Subject: Small solenoid directional valve for our 24 V machines

We build packaging and clamping machines. Each has several small hydraulic cylinders or motors, switched straight from electronic output cards. We need a four-way, two-position solenoid directional control valve, 20,000 a year. At rest all four ports are closed. With current on, P feeds B and A drains to T. When the current stops, the valve must go back by itself.

It works with mineral oil at up to 140 bar and 25 L/min. We run some valves in series, so T can also see 140 bar. With P under pressure at rest, leakage must stay below 100 ml/min in oil of 32 cSt. It switches up to 150 times a minute, shifts within 100 ms and returns within 50 ms. The supply is 24 V DC within 10%, and a card output gives 0.35 A at most. Current may stay on all day at 40 °C ambient, with oil and coolant splashing about.

The port face is ISO 4401-03. From the first screw, in mm, the screws lie at (0, 0), (40.5, -0.75), (40.5, 31.75) and (0, 31), with P (21.5, 25.9), T (21.5, 5.1), A (12.7, 15.5) and B (30.2, 15.5). Ports are 7.5 across at most. Our fitters use M5 x 50 socket screws. Valves stand side by side at 50 mm pitch; each may be 170 mm long and 100 mm high, and weigh 1.8 kg.

Cables come in through G1/2 conduit from either end. We want an earth point, and a light that shows when the valve is switched on, whichever way round it is wired. A burnt-out coil must be changeable without losing oil. With the tank line below 5 bar, a fitter must be able to shift the valve by hand with a rod, using no more than 50 N.

You can count on the usual foundries, forges, machining, grinding, heat treatment, plating, presswork, welding, plastics, rubber, powder metal, winding and electronics suppliers.

**Design reasoning**

## What 140 bar and 0.35 A leave to work with

I design for 160 bar at P, A and B, 157 bar at T, and 30 L/min. The hard part is force: a card output of 0.35 A has to shift the valve against its spring and the oil.

The worst moment is when the ports just begin to open. If 160 bar is shared by two edges at 30 L/min, each jet runs at √(2 × 8 MPa / 870 kg/m³) = 136 m/s. It pulls the valve shut with 870 × 0.0005 × 136 × cos 69° = 21 N.

## Choosing a valve that a small magnet can move

| Choice | Taken | Alternative, and why it loses |
|---|---|---|
| Closing element | Sliding spool, balanced by pressure | Direct-lifted poppets: a 6.5 mm seat at 140 bar needs 33 mm² × 14 MPa = 465 N |
| Solenoid | Armature running in oil inside a pressure tube | Dry solenoid with a sealed pin: T pressure on even a 4 mm pin pushes back with 176 N |
| Rest position | Two springs and washers against body shoulders | One spring and a stop on the solenoid: rest then depends on how the solenoid seats |
| Tank link | Cored arch in a casting | Drilled link of the same 58 mm²: an 8.6 mm hole over the galleries, with the same wall below it, leaves 1.6 mm of roof, and its ends need plugs |
| Winding wire | 0.24 mm | 0.27 mm in the same room gives about 65 ohm, or 0.37 A |

The tube also lets the coil come off without opening the oil side.

## Spool: closed by 1 mm, open by 1 mm

The spool is 12 mm across and moves 2 mm. Its two lands are 6.5 mm wide over 4.5 mm galleries, so they overlap by 1 mm at each edge. Shifted, each working edge opens π × 12 × 1 = 38 mm², more than the 33 mm² of a 6.5 mm port.

Nothing but fit seals the lands, so each spool is matched to its bore with 0.008 mm of play. Six grooves on each land even out the pressure round it. One lies in each overlap, leaving 0.5 mm of sealing length. An edge then leaks about 14 ml/min at 160 bar, or 35 with the spool lying to one side.

A 30° ramp throws the returning jet on into the tank gallery, which offsets the closing force at the A-to-T edge.

The body shoulders are 45.5 mm apart, and so are the spool's. Each spring gives 81,500 × 0.9⁴ / (8 × 8.1³ × 3) = 4.2 N/mm. That makes 9 N at rest, 13 N as the lands open and 17 N shifted. Only the far spring works during a shift; the near washer stays on its shoulder.

## Getting the pull where it is needed

The winding has 2,930 turns with a mean length of 91.6 mm, so 268 m × 0.0175 / 0.0452 = 104 ohm, 0.23 A and 5.5 W.

Two features shape the pull. A rim on the pole reaches to within 0.6 mm of the resting armature and starts the movement. A nose on the armature enters a recess in the pole after 1 mm, just as the lands open. With the winding at 85 °C and 21.6 V, I estimate 12.7 N at the start, 40 N at opening and 52 N at the end, all to be tested.

A stainless ring leaves 8 mm between pole and guide tube, so that flux must cross the working gap. A 0.2 mm brass shim stops remanence from holding the armature. Two slots let oil pass it.

At 157 bar the brazed laps carry 4.2 kN over 231 mm², or 18 MPa. The cap's weld carries 3.2 kN over 101 mm², or 31 MPa.

## A body with the tank passage inside

The body is 70 x 46 x 46 mm. Even as a solid block it would weigh 1.07 kg in iron, so the mass limit allows grey iron. The arch is 11 mm wide and 5.6 mm high under a 4.6 mm roof. As a clamped strip the roof sees 15.7 × 11² / (2 × 4.6²) = 45 MPa; I expect about 100 MPa in its corners.

The arch's pressure drop acts on the spool's solenoid end. At 0.8 bar this is 9 N, which helps the shift but resists the return, so the arch is made wide.

## Wiring within a 50 mm pitch

The terminal box sits on the body with a conduit port at each end, along the valve's length. It is notched beside the four mounting screws. The coil plugs into it with two pins as it slides onto the tube, so no loose wires join coil and box. A bridge is to feed the lamp, so that polarity does not matter; lamp, bridge and supply terminals belong on the board but are not drawn. The earth lead is clamped on a brass spacer standing on the body, with no plastic in the stack.

## Materials and processes at 20,000 a year

| Pieces | Material | Process and what it asks |
|---|---|---|
| Body | GJL-300 | Sand-cast round one core, machined, honed; lead-ins for spool and seals |
| Spool | 100Cr6 | Turned, hardened, ground; sharp metering edges |
| Pole, guide tube | S235 | Turned, brazed, ground in line; laps that centre |
| Gap ring, tube cap | Stainless 304 | Turned; ring brazed, cap laser-welded |
| End plug, armature | 11SMnPb30 | Turned; armature slotted, ground and nickel-plated |
| Push pin; override pin | Stainless 304; brass C360 | Sawn from hexagon bar; turned |
| Spring washers, yoke rings, yoke shell | DC01 | Stamped; shell rolled to a C |
| Springs | Spring steel | Coiled |
| Shim; coil pins | Brass C260 | Stamped; bent from wire |
| Bobbin, coil nut | PA6-GF30 | Injection-moulded; draft, unscrewing core for the nut |
| Winding, tape | Enamelled copper, polyester film | Wound on the bobbin |
| Coil jacket | BMC | Moulded round the wound coil and yoke |
| Terminal box | PBT-GF30 V0 | Injection-moulded, a slide at each end; ports tapped |
| Lamp board; contacts | FR4; phosphor bronze | Etched and soldered; stamped and formed |
| Lid; gasket | Aluminium 5052-H32; NBR sponge | Stamped; die-cut |
| Lens, dust caps, shipping plate | PC, LDPE, HDPE | Injection-moulded |

O-rings, screws, plain and lock washers and the earth spacer are bought.

## Building the oil side first

1. Braze pole, gap ring and guide tube; grind and plate the empty tube. Insert shim and armature, weld on the cap with its override pin, and add the push pin.
2. Fit the spool, washers and springs. Screw in the end plug and the tube.
3. Screw on the box with its earth parts, then the board.
4. Wind and tape the bobbin, add pins and yoke, and mould the jacket. Fit the coil's rings, slide it on, and add the nut with its ring.
5. Fit gasket, lid with lens, dust caps, port rings and shipping plate.

## Check against the brief

- **Port functions and self-return:** port functions met in layout; self-return not met yet for every cylinder, and to be tested under flow. Where a cylinder returns twice the oil that P feeds, the spring's return margin may be gone at 30 L/min, and a clamp could then keep moving with the current off. With 25 L/min from P, 50 leave A and the arch pushes with 9 × (50 / 30)² = 25 N, more than the spring's 17. If no more than 25 L/min left A, P could feed such a cylinder only 12.5 L/min. The arch would then push with 9 × (25 / 30)² = 6 N, against at least 13 N from the spring while the lands are open. This stays open: you have yet to say whether your cylinders allow that limit, and if not, the arch must be made larger.
- **140 bar, T included:** to be tested, at 160 and 157 bar. The corners of the arch, at about 100 MPa, are the place to watch; their fatigue under pulsing pressure has to be worked out before release.
- **25 L/min:** to be tested. Hot and at low voltage, about 27 N remains after the spring, against 21 N from one edge and the friction. This relies on the ramp and is helped by the arch.
- **Leakage under 100 ml/min:** to be tested; two edges at their worst give 70.
- **150 cycles a minute, 100 ms and 50 ms:** to be tested.
- **0.35 A:** met. At 26.4 V, 0 °C and 10% low resistance the coil draws 0.31 A, which leaves 0.04 A for the lamp.
- **All-day current at 40 °C:** to be tested.
- **Splashing:** to be tested; rings seal the coil at both ends and at its pins, and a gasket seals the lid.
- **Port face, M5 x 50 screws, G1/2 conduit, earth:** met. The holes lie at your coordinates, and the ports are 6.5 mm across, against 7.5 allowed. The screws reach 8 mm into the subplate. Each end of the box has a G1/2 thread, and the earth screw is M4.
- **Light:** not met yet. The lamp with its resistor, the bridge and the supply terminals have to be chosen and laid out on the board, with a suppressor that keeps the coil's switch-off surge from the lamp and still lets the spool return within 50 ms.
- **Size:** met at 152 x 46.6 x 89 mm, against 170 long, 50 pitch and 100 high.
- **Mass:** met. As drawn it weighs 1.45 kg, within the rated 1.6 kg and your limit of 1.8 kg.
- **Coil change without losing oil:** met. With the nut off, the coil slides away and the closed tube stays in the body.
- **Hand shift within 50 N:** to be tested. Without flow, spring 17, seal 8 and 5 bar on the 4 mm override pin 6 make 31 N. At 25 L/min and 140 bar an opening edge can add about 16 N while the spring stands at 13, and 13 + 8 + 6 + 16 = 43 N. On a 6.1 mm pin 5 bar pushes with 15 N, and the sum of 52 N is past the limit. The narrow bore asks for a rod of 3.5 mm at most. Friction and any pull that the ramp leaves are not in that sum, so the rod's force must still be measured at full flow. If they take more than the 7 N left, the ramp's angle has to change.

Weak spots:

- The override cannot be used with T under full pressure, since 157 bar on its 4 mm bore is 197 N.
- The starting pull, hot and at low voltage, exceeds the spring by only 4 N, which must also cover friction. That is unproven; if it falls short, the pole's rim must be reshaped for more pull.
- Silt can stick so close a spool, so the oil must be filtered. How finely your machines do this is still to be asked.

design.py (build123d, millimetres) builds the pieces and their assembly, and ends with product, the parts list, where each made piece names the folder of its shop programs. Its other words: bodies: what moves as one, the first standing still; joins: how the copies of a body hold; joints: a tree, each at 0 in the pose drawn; stops: copies that meet at the end of a range; followers: pushed along until they touch; springs: their two ends; order: each copy with the way it comes from, and how far; show: about six seconds of the product at work; part_of: the larger machine; in_place: wound, tied or threaded where it sits; yearly: how many are made in a year; spec: the ratings, loads, sizes and flows of such a product. Part 1 of 2:

FILE: design.py
"""Solenoid directional spool valve, NG6: four ways, two positions, closed at rest, one 24 V DC wet-armature solenoid."""
from math import cos, radians, sin, sqrt, tan

from build123d import *


DRAFT = 0.6
UP = (Align.CENTER, Align.CENTER, Align.MIN)
SIDES = (-1, 1)

# Body. Its origin lies on the spool's axis, which runs along x.
BODY_L, BODY_W, BODY_H, BODY_EDGE = 70, 46, 46, 0.5
END, TOP = BODY_L / 2, BODY_H / 2
MARK, MARK_RIM, MARK_HIGH, MARK_Z = 9.5, 1.8, 0.6, 5.5  # square frame cast on the front
# Port face to ISO 4401-03 (NG6), counted from the first bolt
ISO_BOLTS = [(0, 0), (40.5, -0.75), (40.5, 31.75), (0, 31)]
ISO_PORTS = {"P": (21.5, 25.9), "A": (12.7, 15.5), "B": (30.2, 15.5), "T": (21.5, 5.1)}
MID_X, MID_Y = ISO_BOLTS[1][0] / 2, ISO_BOLTS[3][1] / 2
BOLTS = [(x - MID_X, MID_Y - y) for x, y in ISO_BOLTS]
PORTS = {name: (x - MID_X, MID_Y - y) for name, (x, y) in ISO_PORTS.items()}
BOLT_D, BOLT_HEAD_D, BOLT_HEAD_DEEP = 5.5, 9, 4  # for ISO 4762 M5x50
PORT_D, PORT_DEEP = 6.5, {"P": 25, "A": 14.7, "B": 14.7, "T": 12}
RECESS_D, RECESS_DEEP = 12.7, 1.35  # for O-rings AS568-012
POINT = 0.5 / tan(radians(59))  # length of a drill's point, in diameters
BORE_D, GALLERY_D, GALLERY_W, GALLERY_PITCH = 12, 18, 4.5, 8.75
CENTRE = PORTS["P"][0]  # galleries, seats and spool are symmetric about P, so that the spool works either way round
GALLERIES = [CENTRE + k * GALLERY_PITCH for k in (-1, 0, 1)]  # A, P, B
TANK_W, TANKS = 5.2, [CENTRE + s * 18 for s in SIDES]  # cored tank galleries
ARCH_R, ARCH_W, ARCH_H, ARCH_LEG, ARCH_BEND, ARCH_ROUND = 15.6, 11, 5.6, 5, 3, 2  # the cored arch is wide, since its pressure drop pushes the spool against the spring
RISER_W, RISER_ARC = 8, 155  # cored riser from T to the arch
SEAT, BORE_MOUTH, BORE_LEAD = 22.75, 12.8, 0.7  # shoulders for the spring washers, and the lead-in for the spool
END_THREAD, END_PITCH, END_THREAD_DEEP = 19, 1, 10  # M19x1 for pole and plug
SEAL_D, SEAL_DEEP, SEAL_MOUTH, SEAL_LEAD, NECK_D = 20.3, 3.4, 21.6, 1.5, 16.2  # for O-rings AS568-114
BOX_SCREWS = [(s * 30.5, -s * 18.6) for s in SIDES]
EARTH = (0, -13)
TAPPED = [(BOX_SCREWS, 3, 2.5, 7, 9), ([EARTH], 4, 3.3, 8, 10.5)]  # places, thread, core, thread depth, drilled depth

# Spool, washers and springs
STROKE, OVERLAP, SPOOL_PLAY = 2, 1, 0.008  # each spool is matched to its honed bore
SPOOL_D, WAIST_D, WAIST_R, STEM_D, STEM_L, STEM_EDGE = BORE_D - SPOOL_PLAY, 7.5, 1.5, 5.5, 4.5, 0.3
LAND_FROM, LAND_TO = [GALLERY_PITCH + s * (GALLERY_W / 2 + OVERLAP) for s in SIDES]
RAMP_Z, RAMP_ANGLE, RIM_D = 16.5, 30, 11.2  # the ramp throws the returning jet on into the tank gallery, which offsets the closing flow force
GROOVE_W, GROOVE_DEEP, GROOVE_PITCH = 0.5, 0.2, 1.08  # leaves 0.3 of land at each metering edge
GROOVES = [GALLERY_PITCH + (k - 2.5) * GROOVE_PITCH for k in range(6)]  # even out the pressure: one lies in each overlap at rest, three when shifted
STAR_TIP, STAR_ARM, STAR_ROOT, STAR_HOLE, STAR_T = 7.2, 2, 4.6, 6.2, 1  # oil passes between its three arms
STAR = [(x * cos(radians(a)) - y * sin(radians(a)), x * sin(radians(a)) + y * cos(radians(a)), r) for a in (0, 120, 240)
        for x, y, r in ((STAR_TIP, -STAR_ARM, 1.5), (STAR_TIP, STAR_ARM, 1.5), (STAR_ROOT / 2, STAR_ROOT * sin(radians(60)), 3))]
SPRING_D, SPRING_WIRE, SPRING_COILS, SPRING_FREE, SPRING_L = 9, 0.9, 3, 14.1, 12  # 9 N at rest, 17 N shifted

# Plug and solenoid tube: z runs outward from the body's end face, sections are (diameter, z)
SPIGOT_L, HEX_AF, POCKET_D, EDGE = 9, 24, 9.6, 0.5
POLE_SEAT, PLUG_SEAT = [SEAT + s * CENTRE - END for s in SIDES]
POLE_POCKET, PLUG_POCKET = [seat + STAR_T + SPRING_L for seat in (POLE_SEAT, PLUG_SEAT)]
PLUG_HEAD, PLUG_BORE, PLUG_BORE_DEEP = 5.5, 15.4, 1.5
TUBE_D, TUBE_BORE, POLE_HEX, POLE_BORE, LAND = 20, 16, 3.5, 4.8, 0.3
COLLAR_BORE, COLLAR_L = 16.1, 1.6  # the pole's rim gives the pull that starts the spool
NOSE_D, NOSE_BORE, NOSE_L = 11.5, 11.7, 1.2
WELD_D = 19.6  # the cap lies under the tube's diameter, so that the dressed bead clears the coil
PUSH_AF, PUSH_L = 4, 29.8
SHIM_D, SHIM_HOLE, SHIM_T = 15.7, 12.5, 0.2  # the bore centres it round the nose, and the oil slots open inside it
ARMATURE_D, ARMATURE_L, ARMATURE_EDGE, SLOT_W, SLOT_DEEP = 15.9, 24, 0.2, 2.4, 3
PUSH_Z = POLE_SEAT + STEM_L
ARMATURE_Z = PUSH_Z + PUSH_L + NOSE_L
POLE_Z = ARMATURE_Z - STROKE - SHIM_T
GAP_L, LAP_D, LAP_L, GUIDE_TUBE_L = 8, 18.4, 4, 21.8  # the gap ring laps over pole and guide tube
GAP_RING_Z, GAP_RING_L = POLE_Z + COLLAR_L - LAP_L, GAP_L + 2 * LAP_L
GUIDE_TUBE_Z = POLE_Z + COLLAR_L + GAP_L
CAP_Z = GUIDE_TUBE_Z + GUIDE_TUBE_L
OVERRIDE_BORE, OVERRIDE_D, OVERRIDE_SUNK = 4, 3.95, 1.5  # narrow, so that 5 bar in the tank line adds only 6 N to the hand's work; its soft ring is squeezed only 15%, so that the spring pushes the pin back
OVERRIDE_HEAD_D, OVERRIDE_HEAD, OVERRIDE_GROOVE_D, OVERRIDE_GROOVE_W, OVERRIDE_GROOVE_Z = 8, 1.5, 2.3, 1.4, 16  # the ring lies at the far end from the weld
FREE_PLAY = 0.5  # behind the armature, so that the shrinking weld cannot hold the spool off centre
OVERRIDE_Z, OVERRIDE_TRAVEL = ARMATURE_Z + ARMATURE_L + FREE_PLAY, STROKE + FREE_PLAY
CAP_SPIGOT = CAP_Z - OVERRIDE_Z - OVERRIDE_HEAD
CAP_L, TIP_D, TIP_L, TIP_EDGE = 16, 12.5, 3.3, 1
OVERRIDE_L = CAP_Z + CAP_L - OVERRIDE_SUNK - OVERRIDE_Z
NUT_THREAD, NUT_PITCH, CAP_COLLAR, RELIEF_D, RELIEF_W = 18, 1.5, 2, 15.8, 2.5  # M18x1.5
CAP_NOSE = [(TIP_D - 2 * TIP_EDGE, CAP_L), (TIP_D, CAP_L - TIP_EDGE), (TIP_D, CAP_L - TIP_L), (NUT_THREAD - 4 * EDGE, CAP_L - TIP_L), (NUT_THREAD, CAP_L - TIP_L - 2 * EDGE)]
CAP_BAND = [(WELD_D - 2 * LAND, CAP_COLLAR), (WELD_D, CAP_COLLAR - LAND)]
CAP_BACK = [(TUBE_BORE - 2 * EDGE, -CAP_SPIGOT), (TUBE_BORE, EDGE - CAP_SPIGOT), (TUBE_BORE, 0)]
SPIGOT = [(END_THREAD - 3 * EDGE, -SPIGOT_L), (END_THREAD, 1.5 * EDGE - SPIGOT_L), (END_THREAD, -SEAL_DEEP), (NECK_D, -SEAL_DEEP), (NECK_D, 0)]

# Coil: z as above, x upward
COIL_D, COIL_L, COIL_R, COIL_BORE = 44.4, 46.5, 1.5, 20.1
BLOCK_TOP, BLOCK_TOP_W, BLOCK_FOOT, BLOCK_FOOT_W, BLOCK_FROM, BLOCK_TO, BLOCK_R, BLOCK_NECK_W = 34, 17.5, 15, 25, 3, 14.5, 1, 16
LABEL_W, LABEL_H, LABEL_X, LABEL_DEEP, LIP_H, LIP_L = 14, 4.5, 26.5, 0.4, 3, 1.2
COIL_RECESS_D, COIL_GROOVE = 28.5, (32.1, 36.8)  # room for the pole's hexagon; groove that holds O-ring AS568-026 by 2% of stretch
YOKE_Z, YOKE_L, YOKE_D, YOKE_T, SHELL_T, SHELL_ARC = 4, 41, 37.2, 4, 1.8, 310
EAR_W, EAR_SPAN, EAR_R, EAR_NOTCH = 6.3, 40.4, 1, 20  # the rings' ears lie in notches of so many degrees and trap the shell
BOBBIN_L, BOBBIN_D, FLANGE_D, FLANGE_T, TAB_W, TAB_TOP, TAB_BOSS = YOKE_L - 2 * YOKE_T, 22.1, 37, 1.2, 13, 31.5, 1.8
VOLTS, AMPS = 24, 0.23
WINDING_D, TURNS, WIRE, TAPE_D = 36.2, 2930, 0.24, 36.6  # 104 ohm: 26 layers of 0.27 over the enamel; the tape lies 0.3 clear of the shell
LEAD_W, LEAD_LAP, START_Y, START_DEEP = 0.8, 3, -2.5, 0.4  # the wire's two ends; its start lies in a groove of the flange, clear of the layers
PIN_D, PIN_X, PIN_Y, PIN_OUT, PIN_LEG_Z, PIN_FOOT, PIN_BEND = 1.6, 29, 4.5, 14, 12, 23, 2.4
SLEEVE_D, SLEEVE_L, STUB_D, STUB_L = 4, 6.8, 6.7, 2.8  # the stubs key the coil in the box's sockets and push the O-rings home
NUT_L, NUT_AF, NUT_HEX_L, NUT_D, NUT_HOLE, NUT_EDGE, NUT_TURN = 20, 25, 10, 28.8, 12.8, 0.6, 3
NUT_FLANGE_D, NUT_FLANGE, NUT_BLEND, TEETH, TEETH_D, TEETH_ROOT, TEETH_T = 33.4, 3.3, 1.5, 60, 35.4, 34, 1.5
NUT_BORE, NUT_WALL, NUT_SEAL_D, NUT_SEAL_DEEP = 20.3, 1.5, 25.8, 1.9  # recess for O-ring JIS P20

# Terminal box: its origin is the middle of its underside; plans are quarters, (x, y, corner radius)
BOX_X, BOX_H, BAY_X, BAY_Y, NOTCH_Y, NOTCH_R, POST_X, POST_Y, CORNER_R = 34.7, 37.8, 14.3, 22.6, 10.1, 4.5, 25.3, 14.8, 1
WALL, FLOOR = 2.7, 2  # at the floor
LEAN, LID_LESS = 0.4, 0.5  # what the draft takes off the plan at the rim, and the lid with it
FOOT_FROM, FOOT_H, FOOT_R, FOOT_CHAMFER, FOOT_HOLE = 26.3, 9, 3, 2, 3.6
BOSS_AF, BOSS_Z, BOSS_X, BOSS_EDGE = 25, 27.5, 50, 0.8
CONDUIT, CONDUIT_PITCH, CONDUIT_DEEP, CONDUIT_CORE = 20.955, 1.814, 14.5, 19  # G1/2
PANEL_X, PANEL_L, PANEL_W, PANEL_DEEP, KEY_D, KEY_X, KEY_PLAY = 42, 6, 9.5, 0.3, 4, 35.6, 0.2
LID_SCREWS = [(a * 30.2, b * 11.3) for a in SIDES for b in SIDES]
PILOT_D, PILOT_DEEP, CORE_D = 2.4, 9, 4
CORED = [(LID_SCREWS, 28), ([(x, -y) for x, y in BOX_SCREWS], FOOT_H - FLOOR)]  # posts and plain feet are hollow from below
SOCKET_Z, SOCKET_D, SOCKET_DEEP, SOCKET_HOLE, SOCKET_WALL, SOCKET_TOP = PIN_X - TOP, 7, 5, 4.3, 6.5, 11.2  # seats for O-rings JIS P4
SOCKET_MOUTH, SOCKET_LEAD, DIVIDER_W, DIVIDER_L = 8.2, 1.3, 3, 4.5  # a rib parts the two contacts and lines them up with the pins
EARTH_BOSS_D, EARTH_BOSS_H, EARTH_HOLE, EARTH_SEAL_D = 15.5, 3.5, 8.5, 12.4  # recess for O-ring AS568-011
SPACER_D, SPACER_L = 8, 4  # stands on the body and above the boss, so that the earth lead is clamped on metal only
GASKET_T, GASKET_GAP, GASKET_Y, LID_T, LID_HOLE = 2, 1.3, 9.2, 1.2, 3.2
LID_Z = BOX_H + GASKET_GAP
WINDOW, WINDOW_SIDE, WINDOW_R = (-17.6, 4.5), 7.6, 0.6
LENS_PLAY, BRIM_D, BRIM_T, PIPE_D, PIPE_L = 0.1, 6.4, 0.7, 3, 3  # its brim lies between lid and gasket, and its stub passes the gasket
BOARD_FROM, BOARD_TO, BOARD_W, BOARD_T, BOARD_Z, BOARD_SCREWS, BOARD_HOLE, STUD_D = -27, 25.5, 14, 1.6, 12, [(-5, 0), (21, 0)], 3.2, 6
CLIP_X, CLIP_T, CLIP_W, CLIP_BACK, CLIP_R, CLIP_LEAN, CLIP_KNEE, CLIP_LIP = -13.8, 0.4, 4, 3.4, 0.8, 12, 45, 1.8  # two leaves press a coil pin with 2.5 N each
CLIP_LEAF = (CLIP_BACK / 2 + (2 * CLIP_R + CLIP_T) * cos(radians(CLIP_LEAN)) - CLIP_R - CLIP_T - PIN_D / 2) / sin(radians(CLIP_LEAN))
TAIL_W, TAIL_PITCH, TAIL_OUT, TAIL_HOLE = 0.8, 2, 1, 1
TAILS = [(CLIP_X - CLIP_T / 2, a * PIN_Y + b * TAIL_PITCH / 2) for a in SIDES for b in SIDES]

# Protection for shipping
DUST_D, DUST_T, DUST_BORE, DUST_L, DUST_GRIP, PIP_D = 24, 1, 17.5, 8, 0.4, 3
PLATE_T, PLATE_OVER, PLATE_R, TAB_X, TAB_Y, TAB_R = 3, 0.3, 2, -48, 7.5, 5
PEG_D, PEG_L, PEG_HOLE, RIB_D, RIB_GRIP, RIBS = 5.2, 6, 2.6, 1.4, 0.2, 6  # crush ribs grip the bolt holes
AXIS_Z = PLATE_T + TOP
BOX_Z = PLATE_T + BODY_H


def section(points):
    """The half section of a round piece about z, from (diameter, z) points."""
    with BuildSketch(Plane.XZ) as half:
        Polygon(*[(d / 2, z) for d, z in points], align=None)
    return half.sketch


def rounded(corners, z=0):
    """A flat outline from (x, y, corner radius) points."""
    with BuildSketch(Plane.XY.offset(z)) as flat:
        Polygon(*[c[:2] for c in corners], align=None)
        for x, y, r in corners:
            if r:
                fillet(flat.vertices().sort_by_distance((x, y, 0))[0], r)
    return flat.sketch


def drafted(corners, z, height, angle=DRAFT):
    """A prism on such an outline whose sides lean inward."""
    with BuildPart() as prism:
        extrude(rounded(corners, z), height, dir=(0, 0, 1))
        draft(prism.faces().filter_by(Plane.XY, reverse=True), Plane.XY.offset(z), angle)
    return prism.part


def whole(quarter):
    """A quarter plan, mirrored both ways."""
    half = quarter + [(-x, y, r) for x, y, r in reversed(quarter)]
    return half + [(-x, -y, r) for x, y, r in half]


def triangle(side, r, less=0):
    """Three round corners, one of them toward -x."""
    reach = side / sqrt(3) - 2 * less
    return [(-reach * cos(radians(a)), -reach * sin(radians(a)), r - less) for a in (0, 120, 240)]


def box_plan(less):
    return whole([(BOX_X - less, POST_Y - less, CORNER_R), (POST_X + less, POST_Y - less, CORNER_R), (POST_X + less, NOTCH_Y - less, NOTCH_R - CORNER_R),
                  (BAY_X - less, NOTCH_Y - less, NOTCH_R), (BAY_X - less, BAY_Y - less, CORNER_R)])


def cross_plan(less, half_width):
    return whole([(BOX_X - less, half_width, CORNER_R), (BAY_X - less, half_width, NOTCH_R + less), (BAY_X - less, BAY_Y - less, CORNER_R)])


def pointed(d, depth, lean=0):
    """A drilled hole or a rib with its point, from z = 0 upward."""
    with BuildPart() as hole:
        revolve(section([(0, 0), (d, 0), (d - 2 * depth * tan(radians(lean)), depth), (0, depth + POINT * d)]), Axis.Z)
    return hole.part


def cored(d, depth):
    """A moulded hole that narrows from its mouth at z = 0."""
    with BuildPart() as hole:
        revolve(section([(0, 0), (d, 0), (d - 2 * abs(depth) * tan(radians(DRAFT)), depth), (0, depth)]), Axis.Z)
    return hole.part


def make_ring(outside, bore, length):
    with BuildPart() as ring:
        Cylinder(outside / 2, length, align=UP)
        Hole(bore / 2)
    return ring.part


def tank_passage():
    """Both tank galleries, the arch that joins them, and the riser that comes round the back from port T."""
    span = TANKS[1] - TANKS[0]
    with BuildPart() as passage:
        with BuildSketch(Plane.XZ), Locations((CENTRE, 0)):
            RectangleRounded(span + ARCH_LEG, 2 * ARCH_R + ARCH_H, ARCH_BEND + ARCH_LEG)
            RectangleRounded(span - ARCH_LEG, 2 * ARCH_R - ARCH_H, ARCH_BEND, mode=Mode.SUBTRACT)
        extrude(amount=ARCH_W / 2, both=True)
        fillet([e for f in passage.faces().filter_by(Plane.XZ) for e in f.edges()], ARCH_ROUND)
        split(bisect_by=Plane.XY)
        with BuildSketch(), Locations(*[(x, 0) for x in TANKS]):
            RectangleRounded(TANK_W, GALLERY_D, ARCH_ROUND)
            split(bisect_by=Plane.XZ)
        revolve(axis=Axis.X)
        with BuildSketch(Plane.XZ), Locations((CENTRE, ARCH_R)):
            RectangleRounded(RISER_W, ARCH_LEG, ARCH_ROUND)
        revolve(axis=-Axis.X, revolution_arc=RISER_ARC)
    return passage.part


def cast_mark():
    with BuildPart() as mark:
        with BuildSketch(Plane.XZ.offset(BODY_W / 2)), Locations((0, MARK_Z)):
            RectangleRounded(MARK, MARK, 1)
        extrude(amount=MARK_HIGH, taper=30)
        with BuildSketch(Plane.XZ.offset(BODY_W / 2 + MARK_HIGH)), Locations((0, MARK_Z)):
            RectangleRounded(MARK - 2 * MARK_RIM, MARK - 2 * MARK_RIM, 1)
        extrude(amount=-MARK_HIGH, taper=30, mode=Mode.SUBTRACT)
    return mark.part


def chamber(side):
    """One end of the bore as it is turned, from the end face inward: O-ring seat, thread core, shoulder and lead-in."""
    core, seat = END_THREAD - END_PITCH, SEAT + side * CENTRE
    return [(d, side * x) for d, x in ((SEAL_MOUTH, END), (SEAL_D, END - SEAL_LEAD), (SEAL_D, END - SEAL_DEEP), (core, END - SEAL_DEEP), (core, seat), (BORE_MOUTH, seat), (BORE_D, seat - BORE_LEAD))]


def make_body():
    with BuildPart() as bore:
        revolve(section([(0, END), *chamber(1), *reversed(chamber(-1)), (0, -END)]), Axis.Z)
        with Locations((0, 0, -END), (0, 0, END - END_THREAD_DEEP)):
            Cylinder(END_THREAD / 2, END_THREAD_DEEP, align=UP)
    with BuildPart() as body:
        Box(BODY_L, BODY_W, BODY_H)
        chamfer(body.edges().group_by(Axis.Z)[-1], BODY_EDGE)
        add(cast_mark())
        add(tank_passage(), mode=Mode.SUBTRACT)
        add(bore.part, rotation=(0, 90, 0), mode=Mode.SUBTRACT)
        with Locations(*[Location((x, 0, 0), (0, 90, 0)) for x in GALLERIES]):
            Cylinder(GALLERY_D / 2, GALLERY_W, mode=Mode.SUBTRACT)
        for name, place in PORTS.items():
            with Locations((*place, -TOP)):
                add(pointed(PORT_D, PORT_DEEP[name]), mode=Mode.SUBTRACT)
                Cylinder(RECESS_D / 2, RECESS_DEEP, align=UP, mode=Mode.SUBTRACT)
        with Locations(*[(x, y, TOP) for x, y in BOLTS]):
            CounterBoreHole(BOLT_D / 2, BOLT_HEAD_D / 2, BOLT_HEAD_DEEP)
        for places, thread, core, thread_deep, deep in TAPPED:
            with Locations(*[Location((x, y, TOP), (180, 0, 0)) for x, y in places]):
                add(pointed(core, deep), mode=Mode.SUBTRACT)
                Cylinder(thread / 2, thread_deep, align=UP, mode=Mode.SUBTRACT)
    return body.part


def make_spool():
    """Two lands carry it; the rims at its ends pilot it into the bore, bear the washers and let oil pass to the spring rooms."""
    waist, land, rim, stem, tip = WAIST_D / 2, SPOOL_D / 2, RIM_D / 2, STEM_D / 2, SEAT + STEM_L
    half = [(0, 0, 0), (waist, 0, 0), (waist, LAND_FROM, WAIST_R), (land, LAND_FROM, 0), (land, LAND_TO, 0), (waist, LAND_TO, WAIST_R), (waist, RAMP_Z, WAIST_R),
            (rim, RAMP_Z + (rim - waist) / tan(radians(RAMP_ANGLE)), 0), (rim, SEAT - STEM_EDGE, 0), (rim - STEM_EDGE, SEAT, 0),
            (stem, SEAT, STEM_EDGE), (stem, tip - STEM_EDGE, 0), (stem - STEM_EDGE, tip, 0), (0, tip, 0)]
    with BuildPart() as spool:
        with BuildSketch(Plane.XZ):
            add(rounded(half))
            with Locations(*[(land, z) for z in GROOVES]):
                Rectangle(2 * GROOVE_DEEP, GROOVE_W, mode=Mode.SUBTRACT)
            mirror(about=Plane.XZ)
        revolve(axis=Axis.Z)
    return spool.part


def make_spring_washer():
    with BuildPart() as washer:
        extrude(rounded(STAR), STAR_T)
        Hole(STAR_HOLE / 2)
    return washer.part


def make_spring():
    return make_ring(SPRING_D, SPRING_D - 2 * SPRING_WIRE, SPRING_L)  # the room that its coils fill


def hexagon_spigot(hexagon):
    """What plug and pole share: the thread, the O-ring's neck and the hexagon."""
    with BuildPart() as spigot:
        with BuildSketch():
            RegularPolygon(HEX_AF / 2, 6, major_radius=False)
        extrude(amount=hexagon)
        revolve(section([(0, -SPIGOT_L), *SPIGOT, (0, 0)]), Axis.Z)
    return spigot.part


def make_end_plug():
    with BuildPart() as plug:
        add(hexagon_spigot(PLUG_HEAD))
        revolve(section([(HEX_AF, PLUG_HEAD), (HEX_AF + 8, PLUG_HEAD - 4 * tan(radians(30))), (HEX_AF + 8, PLUG_HEAD)]), Axis.Z, mode=Mode.SUBTRACT)
        with Locations((0, 0, -SPIGOT_L)):
            Cylinder(POCKET_D / 2, SPIGOT_L + PLUG_POCKET, align=UP, mode=Mode.SUBTRACT)
            Cylinder(PLUG_BORE / 2, PLUG_BORE_DEEP, align=UP, mode=Mode.SUBTRACT)
    return plug.part


def make_pole():
    collar = [(LAP_D, GAP_RING_Z), (LAP_D, POLE_Z + COLLAR_L), (COLLAR_BORE, POLE_Z + COLLAR_L), (COLLAR_BORE, POLE_Z)]
    recess = [(NOSE_BORE, POLE_Z), (NOSE_BORE, POLE_Z - NOSE_L), (0, POLE_Z - NOSE_L)]
    with BuildPart() as pole:
        add(hexagon_spigot(POLE_HEX))
        revolve(section([(0, POLE_HEX), (TUBE_D, POLE_HEX), (TUBE_D, GAP_RING_Z), *collar, *recess]), Axis.Z)
        with Locations((0, 0, -SPIGOT_L)):
            Cylinder(POCKET_D / 2, SPIGOT_L + POLE_POCKET, align=UP, mode=Mode.SUBTRACT)
        Hole(POLE_BORE / 2)
    return pole.part


def make_gap_ring():
    with BuildPart() as ring:
        add(make_ring(TUBE_D, TUBE_BORE, GAP_RING_L))
        with Locations((0, 0, 0), (0, 0, GAP_RING_L - LAP_L)):
            Cylinder(LAP_D / 2, LAP_L, align=UP, mode=Mode.SUBTRACT)
    return ring.part


def make_guide_tube():
    with BuildPart() as tube:
        revolve(section([(TUBE_BORE, 0), (LAP_D, 0), (LAP_D, LAP_L), (TUBE_D, LAP_L), (TUBE_D, GUIDE_TUBE_L - EDGE), (WELD_D, GUIDE_TUBE_L), (TUBE_BORE, GUIDE_TUBE_L)]), Axis.Z)
    return tube.part


def make_tube_cap():
    relief = [(NUT_THREAD, CAP_COLLAR + RELIEF_W), (RELIEF_D, CAP_COLLAR + RELIEF_W), (RELIEF_D, CAP_COLLAR)]
    with BuildPart() as cap:
        revolve(section([(0, CAP_L), *CAP_NOSE, *relief, *CAP_BAND, (WELD_D, 0), *reversed(CAP_BACK), (0, -CAP_SPIGOT)]), Axis.Z)
        with Locations(Location((0, 0, -CAP_SPIGOT), (180, 0, 0))):
            CounterSinkHole(OVERRIDE_BORE / 2, OVERRIDE_BORE / 2 + LAND, counter_sink_angle=60)  # leads the O-ring in
    return cap.part


def make_armature():
    with BuildPart() as armature:
        Cylinder(ARMATURE_D / 2, ARMATURE_L, align=UP)
        chamfer(armature.edges().filter_by(GeomType.CIRCLE), ARMATURE_EDGE)
        with Locations((0, 0, -NOSE_L)):
            Cylinder(NOSE_D / 2, NOSE_L, align=UP)
        with Locations(*[(0, s * ARMATURE_D / 2, -NOSE_L) for s in SIDES]):  # oil slots
            Box(SLOT_W, 2 * SLOT_DEEP, NOSE_L + ARMATURE_L, align=UP, mode=Mode.SUBTRACT)
    return armature.part


def make_shim():
    return make_ring(SHIM_D, SHIM_HOLE, SHIM_T)


def make_push_pin():
    with BuildPart() as pin:
        with BuildSketch():
            RegularPolygon(PUSH_AF / 2, 6, major_radius=False)  # oil passes along the flats
        extrude(amount=PUSH_L)
    return pin.part


def make_override_pin():
    with BuildPart() as pin:
        Cylinder(OVERRIDE_HEAD_D / 2, OVERRIDE_HEAD, align=UP)
        Cylinder(OVERRIDE_D / 2, OVERRIDE_L, align=UP)
        chamfer(pin.edges().sort_by(Axis.Z)[-1], LAND)
        with Locations((0, 0, OVERRIDE_GROOVE_Z)):
            add(make_ring(OVERRIDE_HEAD_D, OVERRIDE_GROOVE_D, OVERRIDE_GROOVE_W), mode=Mode.SUBTRACT)
    return pin.part


def make_bobbin():
    with BuildPart() as bobbin:
        with Locations((0, 0, 0), (0, 0, BOBBIN_L - FLANGE_T)):
            Cylinder(FLANGE_D / 2, FLANGE_T, align=UP)
        Box(TAB_TOP, TAB_W, FLANGE_T, align=(Align.MIN, Align.CENTER, Align.MIN))
        with Locations((PIN_X, 0, -TAB_BOSS)):
            Box(2 * (TAB_TOP - PIN_X), TAB_W, TAB_BOSS, align=UP)
        with Locations((0, START_Y, FLANGE_T)):
            Box(TAB_TOP, LEAD_W, 2 * START_DEEP, align=(Align.MIN, Align.CENTER, Align.CENTER), mode=Mode.SUBTRACT)
        Cylinder(BOBBIN_D / 2, BOBBIN_L, align=UP)
        mouth = COIL_BORE + BOBBIN_L * tan(radians(DRAFT))
        revolve(section([(0, 0), (mouth, 0), (COIL_BORE, BOBBIN_L / 2), (mouth, BOBBIN_L), (0, BOBBIN_L)]), Axis.Z, mode=Mode.SUBTRACT)
        with Locations(*[(PIN_X, s * PIN_Y) for s in SIDES]):
            Hole(PIN_D / 2)
    return bobbin.part


def make_winding():
    with BuildPart() as winding:
        Cylinder(WINDING_D / 2, BOBBIN_L - 2 * FLANGE_T, align=UP)
        with Locations(*[(0, s * (PIN_Y - (PIN_D + LEAD_W) / 2 - 0.02), PIN_LEG_Z - WINDING_AT.position.Z) for s in SIDES]):  # the room of the wire's ends, which rise to the pins' legs
            Box(PIN_FOOT + LEAD_LAP, LEAD_W, LEAD_W, align=(Align.MIN, Align.CENTER, Align.CENTER))
        Hole(BOBBIN_D / 2)
    return winding.part


def make_coil_tape():
    with BuildPart() as tape:
        add(make_ring(TAPE_D, WINDING_D, BOBBIN_L - 2 * FLANGE_T))
        add(make_winding(), mode=Mode.SUBTRACT)
    return tape.part


def make_yoke_ring():
    with BuildPart() as ring:
        with BuildSketch():
            Circle(YOKE_D / 2)
            RectangleRounded(EAR_W, EAR_SPAN, EAR_R)
        extrude(amount=YOKE_T)
        Hole(COIL_BORE / 2)
    return ring.part


def shell_sector(middle, arc, length, bore=YOKE_D):
    with BuildPart() as sector:
        revolve(section([(bore, 0), (YOKE_D + 2 * SHELL_T, 0), (YOKE_D + 2 * SHELL_T, length), (bore, length)]).rotate(Axis.Z, middle - arc / 2), Axis.Z, arc)
    return sector.part


def make_yoke_shell():
    with BuildPart() as shell:
        add(shell_sector(180, SHELL_ARC, YOKE_L))
        with Locations((0, 0, 0), (0, 0, YOKE_L - YOKE_T)), PolarLocations(0, 2):
            add(shell_sector(90, EAR_NOTCH, YOKE_T), mode=Mode.SUBTRACT)
    return shell.part


def make_coil_pin(d=PIN_D):
    with BuildPart() as pin:
        with BuildLine(Plane.XZ):
            FilletPolyline((0, -PIN_OUT), (0, PIN_LEG_Z), (PIN_FOOT - PIN_X, PIN_LEG_Z), radius=PIN_BEND)
        with BuildSketch(Plane.XY.offset(-PIN_OUT)):
            Circle(d / 2)
        sweep()
        chamfer(pin.edges().sort_by(Axis.Z)[0], LAND)
    return pin.part


BOBBIN_AT, WINDING_AT, SHELL_AT = Pos(Z=YOKE_Z + YOKE_T), Pos(Z=YOKE_Z + YOKE_T + FLANGE_T), Pos(Z=YOKE_Z)
RINGS_AT, PINS_AT = [Pos(Z=YOKE_Z), Pos(Z=YOKE_Z + YOKE_L - YOKE_T)], [Pos(PIN_X, s * PIN_Y) for s in SIDES]


def coil_inserts():
    """What stands in the mould when the jacket is moulded: the wound bobbin in its yoke, which keeps the resin out of its bore and from under the shell, and the pins."""
    with BuildPart() as wound:
        with Locations(SHELL_AT):
            add(shell_sector(180, SHELL_ARC, YOKE_L, WINDING_D))
            Cylinder(TAPE_D / 2, YOKE_L, align=UP)
        with Locations(*RINGS_AT):
            Cylinder(YOKE_D / 2, YOKE_T, align=UP)
        add(BOBBIN_AT * make_bobbin())
        with Locations(*[(0, s * (PIN_Y - (PIN_D + LAND) / 2), PIN_LEG_Z) for s in SIDES]):  # the wire's ends and their solder
            Box(PIN_FOOT + LEAD_LAP + LAND, PIN_D, LEAD_W + LAND, align=(Align.MIN, Align.CENTER, Align.CENTER))
        Hole(COIL_BORE / 2)
    return [wound.part, *[place * make_coil_pin() for place in PINS_AT]]


def coil_outside():
    with BuildPart() as sleeve:
        revolve(section([(0, 0), (STUB_D, 0), (STUB_D, -STUB_L), (SLEEVE_D, -STUB_L), (SLEEVE_D, EDGE - SLEEVE_L), (SLEEVE_D - EDGE, -SLEEVE_L), (0, -SLEEVE_L)]), Axis.Z)
    with BuildPart() as coil:
        Cone(COIL_D / 2, COIL_D / 2 - COIL_L * tan(radians(DRAFT)), COIL_L, align=UP)
        fillet(coil.edges().filter_by(GeomType.CIRCLE), COIL_R)
        with BuildPart(mode=Mode.PRIVATE) as block:
            side = [(BLOCK_FOOT, BLOCK_FOOT_W / 2, 0), (BLOCK_TOP, BLOCK_TOP_W / 2, 1.5 * BLOCK_R)]
            outline = side + [(x, -y, r) for x, y, r in reversed(side)]
            add(drafted(outline, BLOCK_FROM, BLOCK_TO - BLOCK_FROM, 2 * DRAFT))
            fillet(block.edges().group_by(Axis.Z)[-1].sort_by(Axis.X)[1:], BLOCK_R)
        add(block.part)
        fillet([e for e in coil.edges(Select.NEW) if e.center().Z > BLOCK_FROM + EDGE], BLOCK_R)
        with Locations((BLOCK_FOOT, 0)):
            Box(BLOCK_TOP - BLOCK_FOOT, BLOCK_NECK_W, BLOCK_FROM, align=(Align.MIN, Align.CENTER, Align.MIN))
        with BuildSketch(Plane.XY.offset(BLOCK_FROM)):  # the block's roof reaches on toward the box
            add(rounded(outline))
            split(bisect_by=Plane.YZ.offset(BLOCK_TOP - LIP_H))
        extrude(amount=LIP_L, dir=(0, 0, -1))
        with Locations((LABEL_X, 0, BLOCK_TO)):
            Box(LABEL_H, LABEL_W, 2 * LABEL_DEEP, mode=Mode.SUBTRACT)
        with Locations(*PINS_AT):
            add(sleeve.part)
        revolve(section([(0, 0), (COIL_RECESS_D + LAND, 0), (COIL_RECESS_D, YOKE_Z), (0, YOKE_Z)]), Axis.Z, mode=Mode.SUBTRACT)
        add(make_ring(COIL_GROOVE[1], COIL_GROOVE[0], RECESS_DEEP), mode=Mode.SUBTRACT)
        Hole(COIL_BORE / 2)
    return coil.part


def make_coil_jacket():
    with BuildPart() as jacket:
        add(coil_outside())
        for insert in coil_inserts():
            add(insert, mode=Mode.SUBTRACT)
    return jacket.part


def make_coil_nut():
    hex_z, lean = NUT_L - NUT_HEX_L, 2 * NUT_L * tan(radians(DRAFT))
    with BuildPart() as nut:
        revolve(section([(0, 0), (NUT_FLANGE_D, 0), (NUT_FLANGE_D, NUT_FLANGE), (NUT_D, NUT_FLANGE), (NUT_D - lean, NUT_L - NUT_EDGE), (NUT_AF - lean, NUT_L), (0, NUT_L)]), Axis.Z)
        inner, outer = nut.edges().filter_by(GeomType.CIRCLE).group_by(Axis.Z)[1].sort_by(SortBy.RADIUS)
        fillet(inner, NUT_BLEND)
        fillet(outer, EDGE)
        with BuildSketch():
            Polygon(*[Vector((TEETH_D, TEETH_ROOT)[k % 2] / 2, 0).rotate(Axis.Z, 180 * k / TEETH) for k in range(2 * TEETH)], align=None)
        extrude(amount=TEETH_T)
        with BuildPart(mode=Mode.PRIVATE) as flat:
            with BuildSketch(Plane.XZ):
                Polygon((NUT_AF / 2, hex_z), (NUT_D / 2, hex_z - NUT_EDGE), (NUT_D / 2, NUT_L), (NUT_AF / 2 - lean / 4, NUT_L), align=None)
            extrude(amount=NUT_AF / 2, both=True)
        with PolarLocations(0, 6):
            add(flat.part, mode=Mode.SUBTRACT)
        revolve(section([(0, 0), (NUT_SEAL_D, 0), (NUT_SEAL_D, NUT_SEAL_DEEP), (NUT_BORE + lean / 2, NUT_SEAL_DEEP), (NUT_BORE, hex_z), (NUT_THREAD, hex_z),
                         (NUT_THREAD, NUT_L - NUT_WALL), (NUT_HOLE, NUT_L - NUT_WALL), (NUT_HOLE, NUT_L), (0, NUT_L)]), Axis.Z, mode=Mode.SUBTRACT)
    return nut.part


def conduit_boss():
    """The hexagon at the +x end of the box, with the sunk panel on its top."""
    root = BOX_X - LEAN
    with BuildPart() as boss:
        with BuildSketch(Plane.YZ.offset(root)), Locations((0, BOSS_Z)):
            RegularPolygon(BOSS_AF / 2, 6, major_radius=False)
        extrude(amount=BOSS_X - root, taper=DRAFT)
        fillet([e for e in boss.edges() if root + 1 < e.center().X < BOSS_X - 1], CORNER_R)
        chamfer(boss.faces().sort_by(Axis.X)[-1].edges(), BOSS_EDGE / 2)
        with Locations((PANEL_X, 0, BOSS_Z + BOSS_AF / 2)):
            Box(PANEL_L, PANEL_W, 2 * PANEL_DEEP, mode=Mode.SUBTRACT)
    return boss.part


def box_room():
    with BuildPart() as room:
        add(drafted(cross_plan(WALL, NOTCH_Y - WALL), FLOOR, LID_Z, -DRAFT))
        fillet(room.edges().group_by(Axis.Z)[0], EDGE)
    return room.part


def make_terminal_box():
    foot_x, foot_y = BOX_X - LEAN, POST_Y - CORNER_R
    screw_foot = [(FOOT_FROM, -foot_y, 0), (FOOT_FROM, -BAY_Y, FOOT_R), (foot_x, -BAY_Y, FOOT_R), (foot_x, -foot_y, 0)]
    plain_foot = [(FOOT_FROM, foot_y, 0), (foot_x, foot_y, 0), (foot_x, BAY_Y - FOOT_CHAMFER, 0), (foot_x - FOOT_CHAMFER, BAY_Y, 0), (FOOT_FROM, BAY_Y, 0)]
    with BuildPart() as end:
        for foot in (screw_foot, plain_foot):
            add(drafted(foot, 0, FOOT_H))
        add(conduit_boss())
    with BuildPart() as socket:
        revolve(section([(0, 0), (SOCKET_MOUTH, 0), (SOCKET_D, SOCKET_LEAD), (SOCKET_D, SOCKET_DEEP), (SOCKET_HOLE, SOCKET_DEEP), (SOCKET_HOLE, SOCKET_WALL), (0, SOCKET_WALL)]), Axis.Z)
    with BuildPart() as box:
        add(drafted(box_plan(0), 0, LID_Z))
        with Locations((0, 0, BOX_H)):  # the gasket's seat; the posts stand higher and limit its squeeze
            Box(2 * BOX_X, 2 * (GASKET_Y + 0.1), GASKET_GAP, align=UP, mode=Mode.SUBTRACT)
            Box(2 * (BAY_X + NOTCH_R + CORNER_R), 2 * BAY_Y, GASKET_GAP, align=UP, mode=Mode.SUBTRACT)
        with PolarLocations(0, 2):
            add(end.part)
        with Locations((0, 0, LID_Z)):  # room for the lid's ends between the bosses
            Box(2 * BOX_X, BOSS_AF, LID_T, align=UP, mode=Mode.SUBTRACT)
        with Locations((KEY_X, 0, BOX_H)):  # keys the lid
            Cylinder(KEY_D / 2 - KEY_PLAY, GASKET_GAP + EDGE, align=UP)
        add(box_room(), mode=Mode.SUBTRACT)
        with Locations((-BOX_X + CORNER_R, 0, 0)):
            Box(SOCKET_WALL - CORNER_R, 2 * NOTCH_Y - WALL, SOCKET_TOP, align=(Align.MIN, Align.CENTER, Align.MIN))
        with BuildSketch(Plane.YZ.offset(SOCKET_WALL - BOX_X)):
            gable = [(DIVIDER_W / 2 + LEAN / 4, 0), (DIVIDER_W / 2, SOCKET_Z), (EDGE, SOCKET_Z + CLIP_W)]
            Polygon(*gable, *[(-y, z) for y, z in reversed(gable)], align=None)
        extrude(amount=DIVIDER_L)
        with Locations(*BOARD_SCREWS):
            Cone(STUD_D / 2 + LEAN / 2, STUD_D / 2, BOARD_Z, align=UP)
        with Locations(EARTH):
            Cylinder(EARTH_BOSS_D / 2, EARTH_BOSS_H, align=UP)
            Cylinder(EARTH_SEAL_D / 2, RECESS_DEEP, align=UP, mode=Mode.SUBTRACT)
            Hole(EARTH_HOLE / 2)
        with Locations(*[(x, y, FOOT_H) for x, y in BOX_SCREWS]):
            add(cored(FOOT_HOLE, -FOOT_H), mode=Mode.SUBTRACT)
        with Locations(*[(x, y, LID_Z) for x, y in LID_SCREWS], *[(x, y, BOARD_Z) for x, y in BOARD_SCREWS]):
            add(cored(PILOT_D, -PILOT_DEEP), mode=Mode.SUBTRACT)
        for places, deep in CORED:
            with Locations(*places):
                add(cored(CORE_D, deep), mode=Mode.SUBTRACT)
        with Locations(*[Location((-BOX_X, s * PIN_Y, SOCKET_Z), (0, 90, 0)) for s in SIDES]):
            add(socket.part, mode=Mode.SUBTRACT)
        with Locations(*[Location((s * BOSS_X, 0, BOSS_Z), (0, s * 90, 0)) for s in SIDES]):
            Hole(CONDUIT_CORE / 2, BOSS_X - BOX_X + WALL)
            Hole(CONDUIT / 2, CONDUIT_DEEP)
    return box.part


def make_lid():
    with BuildPart() as lid:
        with BuildSketch():
            add(rounded(box_plan(LID_LESS)))
            with Locations(WINDOW):
                add(rounded(triangle(WINDOW_SIDE, WINDOW_R)), mode=Mode.SUBTRACT)
            with Locations((KEY_X, 0)):
                Circle(KEY_D / 2, mode=Mode.SUBTRACT)
        extrude(amount=LID_T)
        with Locations(*LID_SCREWS):
            Hole(LID_HOLE / 2)
    return lid.part


def gasket_plan():
    tip, key = BOX_X - LID_LESS, KEY_X - KEY_D / 2 + KEY_PLAY
    return [(tip, -KEY_D / 2, EDGE), (key, -KEY_D / 3, EDGE), (key, KEY_D / 3, EDGE), (tip, KEY_D / 2, EDGE), *cross_plan(LID_LESS, GASKET_Y)]


def make_lid_gasket():
    with BuildPart() as gasket:
        extrude(rounded(gasket_plan()), GASKET_T)
        with Locations(WINDOW):
            Hole(PIPE_D / 2)
    return gasket.part


def make_lens():
    with BuildPart() as lens:
        extrude(rounded(triangle(WINDOW_SIDE, WINDOW_R, LENS_PLAY), -BRIM_T), BRIM_T + LID_T)
        revolve(section([(0, 0), (BRIM_D, 0), (BRIM_D, -BRIM_T), (0, -BRIM_T)]), Axis.Z)
        add(cored(PIPE_D, -PIPE_L))
    return lens.part


def make_lamp_board():
    with BuildPart() as board:
        with Locations((BOARD_FROM, 0)):
            Box(BOARD_TO - BOARD_FROM, BOARD_W, BOARD_T, align=(Align.MIN, Align.CENTER, Align.MIN))
        with Locations(*BOARD_SCREWS):
            Hole(BOARD_HOLE / 2)
        with Locations(*TAILS):
            Hole(TAIL_HOLE / 2)
    return board.part


def stalk():
    """What the contact hangs from: it twists to let the leaves follow the pin, and ends in two tails that are soldered into the board."""
    out, gap, board, r = (TAIL_PITCH + TAIL_W) / 2, (TAIL_PITCH - TAIL_W) / 2, BOARD_Z - SOCKET_Z, CLIP_T / 2
    half = [(out, CLIP_W / 2, 0), (out, board + BOARD_T + TAIL_OUT, r), (gap, board + BOARD_T + TAIL_OUT, r), (gap, board, r)]
    return half + [(-x, y, r) for x, y, r in reversed(half)]


def make_coil_socket():
    r = CLIP_R + CLIP_T / 2
    heel, knee = [r * tan(radians(angle / 2)) for angle in (90 + CLIP_LEAN, CLIP_KNEE)]
    half = [Vector(CLIP_BACK / 2 + heel, 0, CLIP_T / 2)]
    for length, angle in ((heel + CLIP_LEAF + knee, CLIP_LEAN), (knee + CLIP_LIP, CLIP_LEAN - CLIP_KNEE)):
        half.append(half[-1] + Vector(0, 0, length).rotate(Axis.Y, -angle))
    with BuildPart() as socket:
        with BuildLine():
            FilletPolyline((0, 0, CLIP_T / 2), *half, radius=r)
        with BuildSketch(Plane.YZ):
            Rectangle(CLIP_W, CLIP_T, align=(Align.CENTER, Align.MIN))
        sweep()
        mirror(about=Plane.YZ)
        extrude(rounded(stalk()), CLIP_T)
    return socket.part


def make_dust_cap():
    shank = CONDUIT_CORE + DUST_GRIP  # the crests of the G1/2 thread, which is drawn at its major diameter, bite into it
    with BuildPart() as cap:
        revolve(section([(0, -DUST_L), (shank - DUST_T, -DUST_L), (shank - DUST_GRIP / 3, -2 * DUST_L / 3), (shank, 0), (DUST_D, 0), (DUST_D, DUST_T), (DUST_BORE, DUST_T),
                         (DUST_BORE - DUST_T, DUST_T - DUST_L), (0, DUST_T - DUST_L)]), Axis.Z)
        rims = cap.edges().filter_by(GeomType.CIRCLE).group_by(Axis.Z)
        fillet(rims[1] + rims[-1], EDGE)
        with Locations((0, 0, DUST_T - DUST_L)):  # pip over the gate
            Cone(PIP_D / 2, PIP_D / 4, EDGE, align=UP)
    return cap.part


def make_shipping_plate():
    x, y = END + PLATE_OVER, BODY_W / 2 + PLATE_OVER
    half = [(x, y, PLATE_R), (-x, y, PLATE_R), (-x, TAB_Y, PLATE_R), (TAB_X, TAB_Y, TAB_R)]
    with BuildPart() as peg:
        revolve(section([(PEG_HOLE - LAND, 0), (PEG_D, 0), (PEG_D - 2 * PEG_L * tan(radians(DRAFT)), PEG_L), (PEG_HOLE, PEG_L)]), Axis.Z)
        with PolarLocations((BOLT_D + RIB_GRIP - RIB_D) / 2, RIBS):
            add(pointed(RIB_D, PEG_L - 1, DRAFT))
    with BuildPart() as plate:
        add(drafted(half + [(a, -b, r) for a, b, r in reversed(half)], 0, PLATE_T, 2 * DRAFT))
        fillet(plate.edges().group_by(Axis.Z)[-1], EDGE)
        with Locations(*[(a, b, PLATE_T) for a, b in BOLTS]):  # hollow pegs stick in the bolt holes
            add(peg.part)
    return plate.part


def make_o_ring(bore, cord):
    with BuildPart() as ring:
        Torus((bore + cord) / 2, cord / 2)
    return ring.part


def make_pan_screw(d, length, head_d, head_h, point=0.36):
    with BuildPart() as screw:
        Cylinder(head_d / 2, head_h, align=UP)
        fillet(screw.edges().sort_by(Axis.Z)[-1], head_h / 2)
        revolve(section([(0, 0), (0, -length), (max(d - 2 * point, 0.6), -length), (d, point - length), (d, 0)]), Axis.Z)
        with Locations(Pos(Z=head_h), Location((0, 0, head_h), (0, 0, 90))):
            Box(d, d / 4, head_h, mode=Mode.SUBTRACT)
    return screw.part

# O-rings, bore and cord; port and end rings are 90 Shore, the others 70; all are drawn unsqueezed
RINGS = {"Port ring": (9.25, 1.78), "End ring": (15.54, 2.62), "Coil ring": (31.47, 1.78), "Nut ring": (19.8, 2.4), "Pin ring": (3.8, 1.9), "Earth ring": (7.65, 1.78), "Override ring": (2.2, 1.0)}
WASHER_T, LOCK_T, EARTH_WASHER_T, EARTH_LOCK_T = 0.5, 1, 0.8, 1.2  # lock washers are drawn flat, without their split

if __name__ == "__main__":
    ring = {name: make_o_ring(*size) for name, size in RINGS.items()}
    sol, far = Location((-END, 0, AXIS_Z), (0, -90, 0)), Location((END, 0, AXIS_Z), (0, 90, 0))
    top, seats = Pos(Z=BOX_Z), [sol * Pos(Z=POLE_SEAT), far * Pos(Z=PLUG_SEAT)]
    star, spring, yoke_ring, coil_pin, socket, dust_cap = make_spring_washer(), make_spring(), make_yoke_ring(), make_coil_pin(), make_coil_socket(), make_dust_cap()
    box_screw, tapping_screw = make_pan_screw(3, 16, 5.6, 2.4), make_pan_screw(2.9, 9.5, 5.5, 2.4, 2.3)
    washer, lock_washer = make_ring(7, 3.2, WASHER_T), make_ring(5.6, 3.1, LOCK_T)
    assembly = Compound(children=[
        Pos(Z=AXIS_Z) * make_body(),  # Body-1
        far * Pos(Z=CENTRE - END) * make_spool(),  # Spool-1
        *[seat * star for seat in seats],  # Spring washer
        *[seat * Pos(Z=STAR_T) * spring for seat in seats],  # Spring
        *[end * Pos(Z=-SEAL_DEEP / 2) * ring["End ring"] for end in (sol, far)],  # End ring
        far * make_end_plug(),  # End plug-1
        sol * make_pole(),  # Pole-1
        sol * Pos(Z=GAP_RING_Z) * make_gap_ring(),  # Gap ring-1
        sol * Pos(Z=GUIDE_TUBE_Z) * make_guide_tube(),  # Guide tube-1
        sol * Pos(Z=CAP_Z) * make_tube_cap(),  # Tube cap-1
        sol * Pos(Z=PUSH_Z) * make_push_pin(),  # Push pin-1
        sol * Pos(Z=POLE_Z) * make_shim(),  # Shim-1
        sol * Pos(Z=ARMATURE_Z) * make_armature(),  # Armature-1
        sol * Pos(Z=OVERRIDE_Z) * make_override_pin(),  # Override pin-1
        sol * Pos(Z=OVERRIDE_Z + OVERRIDE_GROOVE_Z + OVERRIDE_GROOVE_W / 2) * ring["Override ring"],  # Override ring-1
        sol * BOBBIN_AT * make_bobbin(),  # Bobbin-1
        sol * WINDING_AT * make_winding(),  # Winding-1
        sol * WINDING_AT * make_coil_tape(),  # Coil tape-1
        sol * SHELL_AT * make_yoke_shell(),  # Yoke shell-1
        *[sol * place * yoke_ring for place in RINGS_AT],  # Yoke ring
        *[sol * place * coil_pin for place in PINS_AT],  # Coil pin
        sol * make_coil_jacket(),  # Coil jacket-1
        sol * Pos(Z=RECESS_DEEP / 2) * ring["Coil ring"],  # Coil ring-1
        *[sol * place * Pos(Z=-(STUB_L + END - BOX_X + SOCKET_DEEP) / 2) * ring["Pin ring"] for place in PINS_AT],  # Pin ring
        sol * Pos(Z=COIL_L + NUT_SEAL_DEEP / 2) * ring["Nut ring"],  # Nut ring-1
        sol * Pos(Z=COIL_L) * Rot(Z=NUT_TURN) * make_coil_nut(),  # Coil nut-1
        top * make_terminal_box(),  # Terminal box-1
        *[top * Pos(x, y, FOOT_H) * washer for x, y in BOX_SCREWS],  # Washer
        *[top * Pos(x, y, FOOT_H + WASHER_T) * lock_washer for x, y in BOX_SCREWS],  # Lock washer
        *[top * Pos(x, y, FOOT_H + WASHER_T + LOCK_T) * box_screw for x, y in BOX_SCREWS],  # Box screw
        top * Pos(*EARTH, RECESS_DEEP / 2) * ring["Earth ring"],  # Earth ring-1
        top * Pos(*EARTH) * make_ring(SPACER_D, 4.3, SPACER_L),  # Earth spacer-1
        top * Pos(*EARTH, SPACER_L) * make_ring(9, 4.3, EARTH_WASHER_T),  # Earth washer-1
        top * Pos(*EARTH, SPACER_L + EARTH_WASHER_T) * make_ring(7, 4.1, EARTH_LOCK_T),  # Earth lock washer-1
        top * Pos(*EARTH, SPACER_L + EARTH_WASHER_T + EARTH_LOCK_T) * make_pan_screw(4, 12, 8, 3.1, 0.48),  # Earth screw-1
        top * Pos(Z=BOARD_Z) * make_lamp_board(),  # Lamp board-1
        *[top * Location((CLIP_X, s * PIN_Y, SOCKET_Z), (90, -90, 0)) * socket for s in SIDES],  # Coil socket
        *[top * Pos(x, y, BOARD_Z + BOARD_T) * tapping_screw for x, y in BOARD_SCREWS],  # Board screw
        top * Pos(Z=LID_Z - GASKET_T) * make_lid_gasket(),  # Lid gasket-1
        top * Pos(Z=LID_Z) * make_lid(),  # Lid-1
        top * Pos(*WINDOW, LID_Z) * make_lens(),  # Lens-1
        *[top * Pos(x, y, LID_Z + LID_T) * tapping_screw for x, y in LID_SCREWS],  # Lid screw
        *[top * Location((s * BOSS_X, 0, BOSS_Z), (0, s * 90, 0)) * dust_cap for s in SIDES],  # Dust cap
        *[Pos(x, y, PLATE_T + RECESS_DEEP / 2) * ring["Port ring"] for x, y in PORTS.values()],  # Port ring
        Pos() * make_shipping_plate(),  # Shipping plate-1
    ])


def made(name, material, finish, **more):
    return {name: {"folder": name.lower().replace(" ", "_"), "material": material, "finish": finish, **more}}


def thread(male, d, pitch, start, end):
    return {"male": male, "d": d, "pitch": pitch, "from": start, "to": end}


def put(copies, way=None, travel=0):
    return {"put": copies.split(", "), **({"from": way, "travel": travel} if way else {})}


def mouth(port):
    return [*PORTS[port], PLATE_T + 3]


LEFT, RIGHT, ABOVE, BELOW = [-1, 0, 0], [1, 0, 0], [0, 0, 1], [0, 0, -1]
SPIGOT_THREAD = [thread(True, END_THREAD, END_PITCH, [0, 0, -SPIGOT_L], [0, 0, -SEAL_DEEP])]

product = {
    "name": "Solenoid directional control valve, NG6",
    "yearly": 20000,
    "part_of": "hydraulic system",
    "pieces": {
        **made("Body", "cast iron GJL-300", "#4a525a paint",
               threads=[thread(False, END_THREAD, END_PITCH, [s * (END - SEAL_DEEP), 0, 0], [s * (END - END_THREAD_DEEP), 0, 0]) for s in SIDES]),
        **made("Spool", "bearing steel 100Cr6", "steel"),
        **made("Spring washer", "steel DC01", "steel"),
        **made("Spring", "spring steel", "steel"),
        **made("End plug", "free-cutting steel 11SMnPb30", "zinc steel", threads=SPIGOT_THREAD),
        **made("Pole", "mild steel S235", "zinc steel", threads=SPIGOT_THREAD),
        **made("Gap ring", "stainless steel 304", "stainless steel"),
        **made("Guide tube", "mild steel S235", "zinc steel"),
        **made("Tube cap", "stainless steel 304", "stainless steel", threads=[thread(True, NUT_THREAD, NUT_PITCH, [0, 0, CAP_L - TIP_L], [0, 0, CAP_COLLAR + RELIEF_W])]),
        **made("Push pin", "stainless steel 304", "stainless steel"),
        **made("Shim", "brass C260", "brass"),
        **made("Armature", "free-cutting steel 11SMnPb30", "nickel"),
        **made("Override pin", "brass C360", "brass"),
        **made("Bobbin", "PA6-GF30", "white plastic"),
        **made("Winding", "copper winding", "copper"),
        **made("Coil tape", "insulation winding", "yellow plastic"),
        **made("Yoke shell", "steel DC01", "steel"),
        **made("Yoke ring", "steel DC01", "zinc steel"),
        **made("Coil pin", "brass C260", "tin"),
        **made("Coil jacket", "BMC", "#131316 plastic"),
        **made("Coil nut", "PA6-GF30", "#19191c plastic", threads=[thread(False, NUT_THREAD, NUT_PITCH, [0, 0, NUT_L - NUT_HEX_L], [0, 0, NUT_L - NUT_WALL])]),
        **made("Terminal box", "PBT-GF30 V0", "#131316 plastic"),
        **made("Lamp board", "FR4", "green plastic"),
        **made("Coil socket", "phosphor bronze", "tin", flexible=True),
        **made("Lid gasket", "foam", "black rubber"),  # closed-cell NBR sponge, soft enough for the thin lid
        **made("Lid", "aluminium 5052-H32", "#1f62d8 paint"),
        **made("Lens", "PC", "clear"),
        **made("Dust cap", "LDPE", "#d0d5d5 plastic", inside="#7d888a plastic"),
        **made("Shipping plate", "HDPE", "#dcdcaa plastic"),
        **{name: {"bought": f"ORING {bore}x{cord}", "material": "rubber FKM" if name in ("End ring", "Override ring") else "rubber NBR"} for name, (bore, cord) in RINGS.items()},
        "Washer": {"bought": "ISO7089 M3"},
